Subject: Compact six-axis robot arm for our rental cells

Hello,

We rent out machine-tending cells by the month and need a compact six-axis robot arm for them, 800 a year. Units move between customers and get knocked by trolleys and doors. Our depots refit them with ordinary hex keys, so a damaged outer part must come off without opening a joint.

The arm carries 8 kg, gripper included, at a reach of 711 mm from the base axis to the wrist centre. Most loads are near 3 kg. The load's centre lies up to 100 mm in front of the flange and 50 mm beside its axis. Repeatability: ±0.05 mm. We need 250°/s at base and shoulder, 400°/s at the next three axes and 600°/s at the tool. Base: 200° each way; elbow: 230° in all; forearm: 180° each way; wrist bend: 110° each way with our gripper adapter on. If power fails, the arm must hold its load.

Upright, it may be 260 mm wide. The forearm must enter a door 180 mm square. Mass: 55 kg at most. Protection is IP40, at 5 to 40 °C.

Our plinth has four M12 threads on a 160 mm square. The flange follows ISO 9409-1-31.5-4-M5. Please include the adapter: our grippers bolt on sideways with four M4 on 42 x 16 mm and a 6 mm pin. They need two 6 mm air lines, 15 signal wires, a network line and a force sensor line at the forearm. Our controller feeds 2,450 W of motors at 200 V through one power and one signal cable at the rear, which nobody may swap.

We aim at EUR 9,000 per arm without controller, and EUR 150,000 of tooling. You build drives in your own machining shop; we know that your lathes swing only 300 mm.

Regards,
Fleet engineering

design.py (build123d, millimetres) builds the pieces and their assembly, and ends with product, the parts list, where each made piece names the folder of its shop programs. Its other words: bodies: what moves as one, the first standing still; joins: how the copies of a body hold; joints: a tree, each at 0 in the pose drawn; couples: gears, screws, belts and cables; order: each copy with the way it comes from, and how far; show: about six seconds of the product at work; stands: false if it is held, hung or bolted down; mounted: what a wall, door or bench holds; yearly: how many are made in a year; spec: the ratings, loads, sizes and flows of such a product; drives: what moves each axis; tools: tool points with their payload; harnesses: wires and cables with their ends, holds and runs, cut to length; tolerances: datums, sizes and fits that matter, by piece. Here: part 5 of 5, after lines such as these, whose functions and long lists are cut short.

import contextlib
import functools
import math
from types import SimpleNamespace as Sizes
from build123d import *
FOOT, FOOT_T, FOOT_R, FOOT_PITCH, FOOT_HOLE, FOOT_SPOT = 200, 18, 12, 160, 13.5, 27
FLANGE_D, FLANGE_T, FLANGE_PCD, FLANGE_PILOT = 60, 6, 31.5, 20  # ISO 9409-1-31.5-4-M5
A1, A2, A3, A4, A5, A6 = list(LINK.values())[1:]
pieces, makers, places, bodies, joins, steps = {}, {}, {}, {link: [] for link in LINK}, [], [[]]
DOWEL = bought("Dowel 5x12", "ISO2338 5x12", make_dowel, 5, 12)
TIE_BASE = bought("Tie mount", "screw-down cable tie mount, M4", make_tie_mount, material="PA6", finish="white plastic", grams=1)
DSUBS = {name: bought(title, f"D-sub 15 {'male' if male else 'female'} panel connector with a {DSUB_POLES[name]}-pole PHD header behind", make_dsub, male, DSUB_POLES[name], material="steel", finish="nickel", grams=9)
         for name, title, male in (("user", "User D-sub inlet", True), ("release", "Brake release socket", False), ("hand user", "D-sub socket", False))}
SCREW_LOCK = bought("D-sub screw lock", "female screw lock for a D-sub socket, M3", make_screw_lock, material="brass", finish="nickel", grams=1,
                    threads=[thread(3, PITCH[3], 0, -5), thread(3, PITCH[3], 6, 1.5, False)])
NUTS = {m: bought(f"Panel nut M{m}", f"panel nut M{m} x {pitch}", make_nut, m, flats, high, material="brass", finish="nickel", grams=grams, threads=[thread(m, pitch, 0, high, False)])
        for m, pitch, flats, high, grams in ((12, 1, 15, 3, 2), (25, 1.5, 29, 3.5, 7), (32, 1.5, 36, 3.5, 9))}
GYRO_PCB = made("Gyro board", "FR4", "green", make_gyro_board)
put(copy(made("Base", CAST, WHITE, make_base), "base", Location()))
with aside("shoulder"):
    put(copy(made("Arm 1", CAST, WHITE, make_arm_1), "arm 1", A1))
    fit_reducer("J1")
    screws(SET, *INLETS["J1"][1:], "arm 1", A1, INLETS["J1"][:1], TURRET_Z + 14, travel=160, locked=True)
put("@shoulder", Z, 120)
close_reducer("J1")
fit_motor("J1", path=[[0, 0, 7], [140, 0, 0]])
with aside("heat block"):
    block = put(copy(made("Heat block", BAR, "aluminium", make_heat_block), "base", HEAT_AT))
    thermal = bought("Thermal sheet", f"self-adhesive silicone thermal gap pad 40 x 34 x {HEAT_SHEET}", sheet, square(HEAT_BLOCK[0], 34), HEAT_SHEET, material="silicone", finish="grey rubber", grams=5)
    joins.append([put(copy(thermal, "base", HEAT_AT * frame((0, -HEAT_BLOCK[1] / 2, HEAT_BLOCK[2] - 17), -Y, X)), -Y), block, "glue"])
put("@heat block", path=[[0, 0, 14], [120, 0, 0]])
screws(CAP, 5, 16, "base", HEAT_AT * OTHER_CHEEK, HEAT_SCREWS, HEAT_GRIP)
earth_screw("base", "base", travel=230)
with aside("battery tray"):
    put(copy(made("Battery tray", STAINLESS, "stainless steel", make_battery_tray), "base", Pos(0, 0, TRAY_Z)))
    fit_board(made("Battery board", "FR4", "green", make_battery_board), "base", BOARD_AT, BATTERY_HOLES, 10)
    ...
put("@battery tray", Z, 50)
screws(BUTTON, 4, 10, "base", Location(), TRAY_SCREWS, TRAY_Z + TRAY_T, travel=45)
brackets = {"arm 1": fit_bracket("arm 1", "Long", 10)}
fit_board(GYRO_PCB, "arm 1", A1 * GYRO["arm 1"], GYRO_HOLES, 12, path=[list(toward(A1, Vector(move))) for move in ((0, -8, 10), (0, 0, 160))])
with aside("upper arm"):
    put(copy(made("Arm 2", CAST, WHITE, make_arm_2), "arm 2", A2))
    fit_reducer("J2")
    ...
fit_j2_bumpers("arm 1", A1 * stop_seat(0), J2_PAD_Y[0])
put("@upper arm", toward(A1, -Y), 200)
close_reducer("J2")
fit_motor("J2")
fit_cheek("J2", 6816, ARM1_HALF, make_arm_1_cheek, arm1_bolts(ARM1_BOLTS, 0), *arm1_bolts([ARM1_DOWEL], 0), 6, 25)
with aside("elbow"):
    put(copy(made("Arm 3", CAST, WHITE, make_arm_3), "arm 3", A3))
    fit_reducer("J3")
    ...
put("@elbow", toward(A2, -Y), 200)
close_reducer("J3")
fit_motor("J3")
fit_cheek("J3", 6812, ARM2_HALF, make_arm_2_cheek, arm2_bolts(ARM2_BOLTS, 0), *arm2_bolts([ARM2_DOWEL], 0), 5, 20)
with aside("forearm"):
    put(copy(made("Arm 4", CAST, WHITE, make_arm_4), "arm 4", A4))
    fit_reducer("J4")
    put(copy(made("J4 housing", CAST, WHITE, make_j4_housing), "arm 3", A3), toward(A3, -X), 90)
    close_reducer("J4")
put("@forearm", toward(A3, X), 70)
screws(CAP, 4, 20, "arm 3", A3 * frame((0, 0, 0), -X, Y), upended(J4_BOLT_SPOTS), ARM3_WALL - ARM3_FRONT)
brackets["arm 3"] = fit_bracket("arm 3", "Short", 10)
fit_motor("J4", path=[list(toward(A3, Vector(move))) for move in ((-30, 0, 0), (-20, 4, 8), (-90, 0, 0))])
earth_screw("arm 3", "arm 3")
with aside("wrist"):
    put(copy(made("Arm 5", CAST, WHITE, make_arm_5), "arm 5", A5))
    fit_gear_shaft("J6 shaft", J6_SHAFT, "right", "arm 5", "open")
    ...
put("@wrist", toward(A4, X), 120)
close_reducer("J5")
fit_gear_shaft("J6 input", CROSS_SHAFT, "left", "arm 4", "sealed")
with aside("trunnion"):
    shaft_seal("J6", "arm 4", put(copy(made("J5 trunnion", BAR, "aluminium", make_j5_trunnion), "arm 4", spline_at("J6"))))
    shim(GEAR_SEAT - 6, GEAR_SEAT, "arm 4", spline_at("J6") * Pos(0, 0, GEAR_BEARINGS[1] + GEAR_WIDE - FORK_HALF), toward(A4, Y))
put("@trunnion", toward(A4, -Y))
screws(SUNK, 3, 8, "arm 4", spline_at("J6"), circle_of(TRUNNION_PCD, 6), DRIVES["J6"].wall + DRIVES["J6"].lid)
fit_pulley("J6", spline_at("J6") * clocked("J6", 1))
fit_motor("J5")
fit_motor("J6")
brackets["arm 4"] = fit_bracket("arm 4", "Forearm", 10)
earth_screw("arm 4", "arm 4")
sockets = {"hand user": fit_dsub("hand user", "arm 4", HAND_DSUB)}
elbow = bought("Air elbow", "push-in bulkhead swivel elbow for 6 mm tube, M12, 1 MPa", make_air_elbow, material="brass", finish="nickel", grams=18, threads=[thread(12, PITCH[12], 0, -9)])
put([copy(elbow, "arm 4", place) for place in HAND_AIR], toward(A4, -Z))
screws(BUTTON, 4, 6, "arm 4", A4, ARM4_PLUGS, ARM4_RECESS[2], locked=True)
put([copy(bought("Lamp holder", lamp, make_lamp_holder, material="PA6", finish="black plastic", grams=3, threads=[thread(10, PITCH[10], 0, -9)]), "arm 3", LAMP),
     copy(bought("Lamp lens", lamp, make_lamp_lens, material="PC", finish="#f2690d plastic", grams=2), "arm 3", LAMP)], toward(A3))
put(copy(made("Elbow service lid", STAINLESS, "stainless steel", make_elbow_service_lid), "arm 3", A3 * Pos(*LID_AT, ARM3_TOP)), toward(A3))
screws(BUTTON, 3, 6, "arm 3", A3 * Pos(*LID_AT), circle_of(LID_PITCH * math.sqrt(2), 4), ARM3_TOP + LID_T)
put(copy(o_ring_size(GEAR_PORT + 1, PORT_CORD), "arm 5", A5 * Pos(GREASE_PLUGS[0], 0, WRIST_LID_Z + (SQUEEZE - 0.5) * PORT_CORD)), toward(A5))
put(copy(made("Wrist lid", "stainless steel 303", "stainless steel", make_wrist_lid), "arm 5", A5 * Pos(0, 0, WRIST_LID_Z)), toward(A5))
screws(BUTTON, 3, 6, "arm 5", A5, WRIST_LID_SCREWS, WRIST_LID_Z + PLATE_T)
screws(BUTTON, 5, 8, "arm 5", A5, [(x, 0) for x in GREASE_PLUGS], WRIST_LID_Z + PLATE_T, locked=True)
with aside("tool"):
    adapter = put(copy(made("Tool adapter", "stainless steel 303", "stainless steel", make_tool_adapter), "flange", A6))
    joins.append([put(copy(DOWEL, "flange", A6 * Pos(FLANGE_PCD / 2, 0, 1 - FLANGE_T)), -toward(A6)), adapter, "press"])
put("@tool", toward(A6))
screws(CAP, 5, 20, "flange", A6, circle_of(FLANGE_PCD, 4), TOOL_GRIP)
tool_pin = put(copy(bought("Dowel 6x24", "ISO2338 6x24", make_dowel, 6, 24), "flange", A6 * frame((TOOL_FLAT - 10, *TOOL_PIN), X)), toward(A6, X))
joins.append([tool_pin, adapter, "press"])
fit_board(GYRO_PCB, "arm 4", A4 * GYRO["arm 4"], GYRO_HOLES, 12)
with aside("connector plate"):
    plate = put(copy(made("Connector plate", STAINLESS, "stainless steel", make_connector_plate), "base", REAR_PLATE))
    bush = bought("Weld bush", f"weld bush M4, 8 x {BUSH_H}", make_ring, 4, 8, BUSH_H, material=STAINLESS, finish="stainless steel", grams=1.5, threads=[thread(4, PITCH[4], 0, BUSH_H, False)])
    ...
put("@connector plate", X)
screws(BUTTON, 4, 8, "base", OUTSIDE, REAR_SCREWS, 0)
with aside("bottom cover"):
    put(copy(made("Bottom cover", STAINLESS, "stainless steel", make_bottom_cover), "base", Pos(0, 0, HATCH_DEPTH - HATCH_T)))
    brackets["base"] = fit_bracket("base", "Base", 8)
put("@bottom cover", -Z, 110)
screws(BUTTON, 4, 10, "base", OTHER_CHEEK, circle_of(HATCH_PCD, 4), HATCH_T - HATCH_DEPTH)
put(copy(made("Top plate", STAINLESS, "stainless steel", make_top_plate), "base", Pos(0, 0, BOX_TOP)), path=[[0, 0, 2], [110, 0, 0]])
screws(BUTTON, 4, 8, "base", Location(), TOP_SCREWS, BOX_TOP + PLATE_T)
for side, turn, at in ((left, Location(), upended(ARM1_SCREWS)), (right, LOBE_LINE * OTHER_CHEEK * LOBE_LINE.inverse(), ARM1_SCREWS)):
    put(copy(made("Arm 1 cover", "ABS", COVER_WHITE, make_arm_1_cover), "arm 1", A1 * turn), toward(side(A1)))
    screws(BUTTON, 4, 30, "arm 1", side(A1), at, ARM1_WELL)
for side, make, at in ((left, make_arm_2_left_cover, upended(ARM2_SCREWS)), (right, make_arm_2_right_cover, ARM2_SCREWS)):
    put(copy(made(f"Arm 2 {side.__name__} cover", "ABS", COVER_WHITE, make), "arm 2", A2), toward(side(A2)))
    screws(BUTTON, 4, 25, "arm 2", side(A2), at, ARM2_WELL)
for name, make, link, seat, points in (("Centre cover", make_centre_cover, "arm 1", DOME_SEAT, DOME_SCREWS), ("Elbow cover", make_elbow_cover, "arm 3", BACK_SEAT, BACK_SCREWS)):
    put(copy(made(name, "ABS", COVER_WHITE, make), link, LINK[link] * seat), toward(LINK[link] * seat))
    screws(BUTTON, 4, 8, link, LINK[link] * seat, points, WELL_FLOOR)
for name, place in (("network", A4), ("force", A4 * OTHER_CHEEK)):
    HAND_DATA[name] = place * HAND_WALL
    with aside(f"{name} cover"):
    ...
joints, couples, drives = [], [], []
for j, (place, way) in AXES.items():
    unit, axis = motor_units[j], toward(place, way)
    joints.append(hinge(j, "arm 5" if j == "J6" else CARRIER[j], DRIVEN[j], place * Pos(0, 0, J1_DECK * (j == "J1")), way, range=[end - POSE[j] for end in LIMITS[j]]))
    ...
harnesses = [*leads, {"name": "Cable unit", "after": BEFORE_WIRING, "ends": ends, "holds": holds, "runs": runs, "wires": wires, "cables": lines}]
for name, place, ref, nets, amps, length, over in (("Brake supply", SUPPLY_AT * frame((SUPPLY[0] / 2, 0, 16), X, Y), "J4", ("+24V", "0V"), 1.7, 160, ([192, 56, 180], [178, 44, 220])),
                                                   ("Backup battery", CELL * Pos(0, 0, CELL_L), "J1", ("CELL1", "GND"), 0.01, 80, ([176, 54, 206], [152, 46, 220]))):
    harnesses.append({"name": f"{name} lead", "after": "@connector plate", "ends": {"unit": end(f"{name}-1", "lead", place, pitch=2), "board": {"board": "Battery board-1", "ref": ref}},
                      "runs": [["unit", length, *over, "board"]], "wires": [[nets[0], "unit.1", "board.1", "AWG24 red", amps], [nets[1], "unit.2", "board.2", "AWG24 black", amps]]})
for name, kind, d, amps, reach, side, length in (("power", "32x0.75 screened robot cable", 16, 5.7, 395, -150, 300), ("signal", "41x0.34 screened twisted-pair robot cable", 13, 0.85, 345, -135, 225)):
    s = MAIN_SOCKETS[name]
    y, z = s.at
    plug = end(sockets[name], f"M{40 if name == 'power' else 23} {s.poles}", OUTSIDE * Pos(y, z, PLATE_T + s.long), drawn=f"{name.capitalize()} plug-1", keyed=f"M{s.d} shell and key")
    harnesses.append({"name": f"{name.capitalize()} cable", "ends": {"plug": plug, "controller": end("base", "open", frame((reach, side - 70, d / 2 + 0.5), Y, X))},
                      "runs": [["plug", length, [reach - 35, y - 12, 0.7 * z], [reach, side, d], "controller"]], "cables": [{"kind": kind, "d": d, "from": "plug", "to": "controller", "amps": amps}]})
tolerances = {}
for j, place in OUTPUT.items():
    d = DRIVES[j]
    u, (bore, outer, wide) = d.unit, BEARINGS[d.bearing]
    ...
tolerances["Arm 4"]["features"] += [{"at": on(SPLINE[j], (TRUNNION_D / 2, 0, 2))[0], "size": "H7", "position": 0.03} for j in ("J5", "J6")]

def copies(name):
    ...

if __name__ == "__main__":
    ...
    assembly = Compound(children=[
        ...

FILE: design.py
        *copies("J5 flexspline"),  # J5 flexspline
        *copies("J5 circular spline"),  # J5 circular spline
        *copies("Cap screw M3x16"),  # Cap screw M3x16
        *copies("J5 input shaft"),  # J5 input shaft
        *copies("J5 wave generator"),  # J5 wave generator
        *copies("Bearing 696 inner ring"),  # Bearing 696 inner ring
        *copies("Bearing 696 outer ring"),  # Bearing 696 outer ring
        *copies("J5 input flange"),  # J5 input flange
        *copies("Bearing 6800 inner ring"),  # Bearing 6800 inner ring
        *copies("Bearing 6800 outer ring"),  # Bearing 6800 outer ring
        *copies("Snap ring 19"),  # Snap ring 19
        *copies("Set screw M3x6, thread lock"),  # Set screw M3x6, thread lock
        *copies("Wrist shaft seal"),  # Wrist shaft seal
        *copies("Countersunk screw M3x16"),  # Countersunk screw M3x16
        *copies("Wrist pulley"),  # Wrist pulley
        *copies("Mitre gear left"),  # Mitre gear left
        *copies("J5 trunnion"),  # J5 trunnion
        *copies("Countersunk screw M3x8"),  # Countersunk screw M3x8
        *copies("Wrist motor plate"),  # Wrist motor plate
        *copies("Wrist belt"),  # Wrist belt
        *copies("Forearm harness bracket"),  # Forearm harness bracket
        *copies("D-sub socket"),  # D-sub socket
        *copies("D-sub screw lock"),  # D-sub screw lock
        *copies("Air elbow"),  # Air elbow
        *copies("Button screw M4x6, thread lock"),  # Button screw M4x6, thread lock
        *copies("Lamp holder"),  # Lamp holder
        *copies("Lamp lens"),  # Lamp lens
        *copies("Elbow service lid"),  # Elbow service lid
        *copies("Button screw M3x6"),  # Button screw M3x6
        *copies("O-ring 10x1.5"),  # O-ring 10x1.5
        *copies("Wrist lid"),  # Wrist lid
        *copies("Button screw M5x8, thread lock"),  # Button screw M5x8, thread lock
        *copies("Tool adapter"),  # Tool adapter
        *copies("Dowel 6x24"),  # Dowel 6x24
        *copies("Connector plate"),  # Connector plate
        *copies("Weld bush"),  # Weld bush
        *copies("Brake supply"),  # Brake supply
        *copies("Button screw M4x6"),  # Button screw M4x6
        *copies("Earth screw M4x6"),  # Earth screw M4x6
        *copies("Sub-plate"),  # Sub-plate
        *copies("Power socket"),  # Power socket
        *copies("Panel nut M32"),  # Panel nut M32
        *copies("Power plug"),  # Power plug
        *copies("Signal socket"),  # Signal socket
        *copies("Panel nut M25"),  # Panel nut M25
        *copies("Signal plug"),  # Signal plug
        *copies("User D-sub inlet"),  # User D-sub inlet
        *copies("Brake release socket"),  # Brake release socket
        *copies("Network socket"),  # Network socket
        *copies("Force socket"),  # Force socket
        *copies("Air union"),  # Air union
        *copies("Panel nut M12"),  # Panel nut M12
        *copies("Blind plug"),  # Blind plug
        *copies("Bottom cover"),  # Bottom cover
        *copies("Base harness bracket"),  # Base harness bracket
        *copies("Top plate"),  # Top plate
        *copies("Arm 1 cover"),  # Arm 1 cover
        *copies("Button screw M4x30"),  # Button screw M4x30
        *copies("Arm 2 left cover"),  # Arm 2 left cover
        *copies("Button screw M4x25"),  # Button screw M4x25
        *copies("Arm 2 right cover"),  # Arm 2 right cover
        *copies("Centre cover"),  # Centre cover
        *copies("Elbow cover"),  # Elbow cover
        *copies("Arm 4 cover"),  # Arm 4 cover
        *copies("Nut M3"),  # Nut M3
    ])

product = {
    "name": "Six-axis industrial robot arm, 8 kg, 711 mm reach",
    "yearly": 800,
    "pieces": pieces,
    "bodies": bodies,
    "joins": joins,
    "joints": joints,
    "couples": couples,
    "drives": drives,
    "harnesses": harnesses,
    "tolerances": tolerances,
    "order": steps[0],
    "tools": [{"on": "Tool flange-1", "at": list(A6.position), "payload_kg": 8}],
    "show": [{"move": {"J1": -70, "J2": -50, "J3": 10, "J5": -34, "J6": -90}, "seconds": 1.3},
             {"move": {"J2": -72, "J3": 12, "J5": -54}, "seconds": 0.7},
             {"move": {"J2": -30, "J3": 15, "J5": -9}, "seconds": 0.7},
             {"move": {"J1": -170, "J2": -20, "J3": 45, "J4": -205, "J5": -140, "J6": 200}, "seconds": 1.6},
             {"move": {"J1": 0, "J2": 0, "J3": 0, "J4": 0, "J5": 0, "J6": 0}, "seconds": 1.8}],
    "stands": False,
    "mounted": ["Base-1"],
    "spec": {"grams": 49600, "volts": 200, "watts": 2450, "ip": 40, "mates": [["Tool flange-1", f"PCD {FLANGE_PCD}"], ["Base-1", f"holes {FOOT_PITCH}"]]},
}
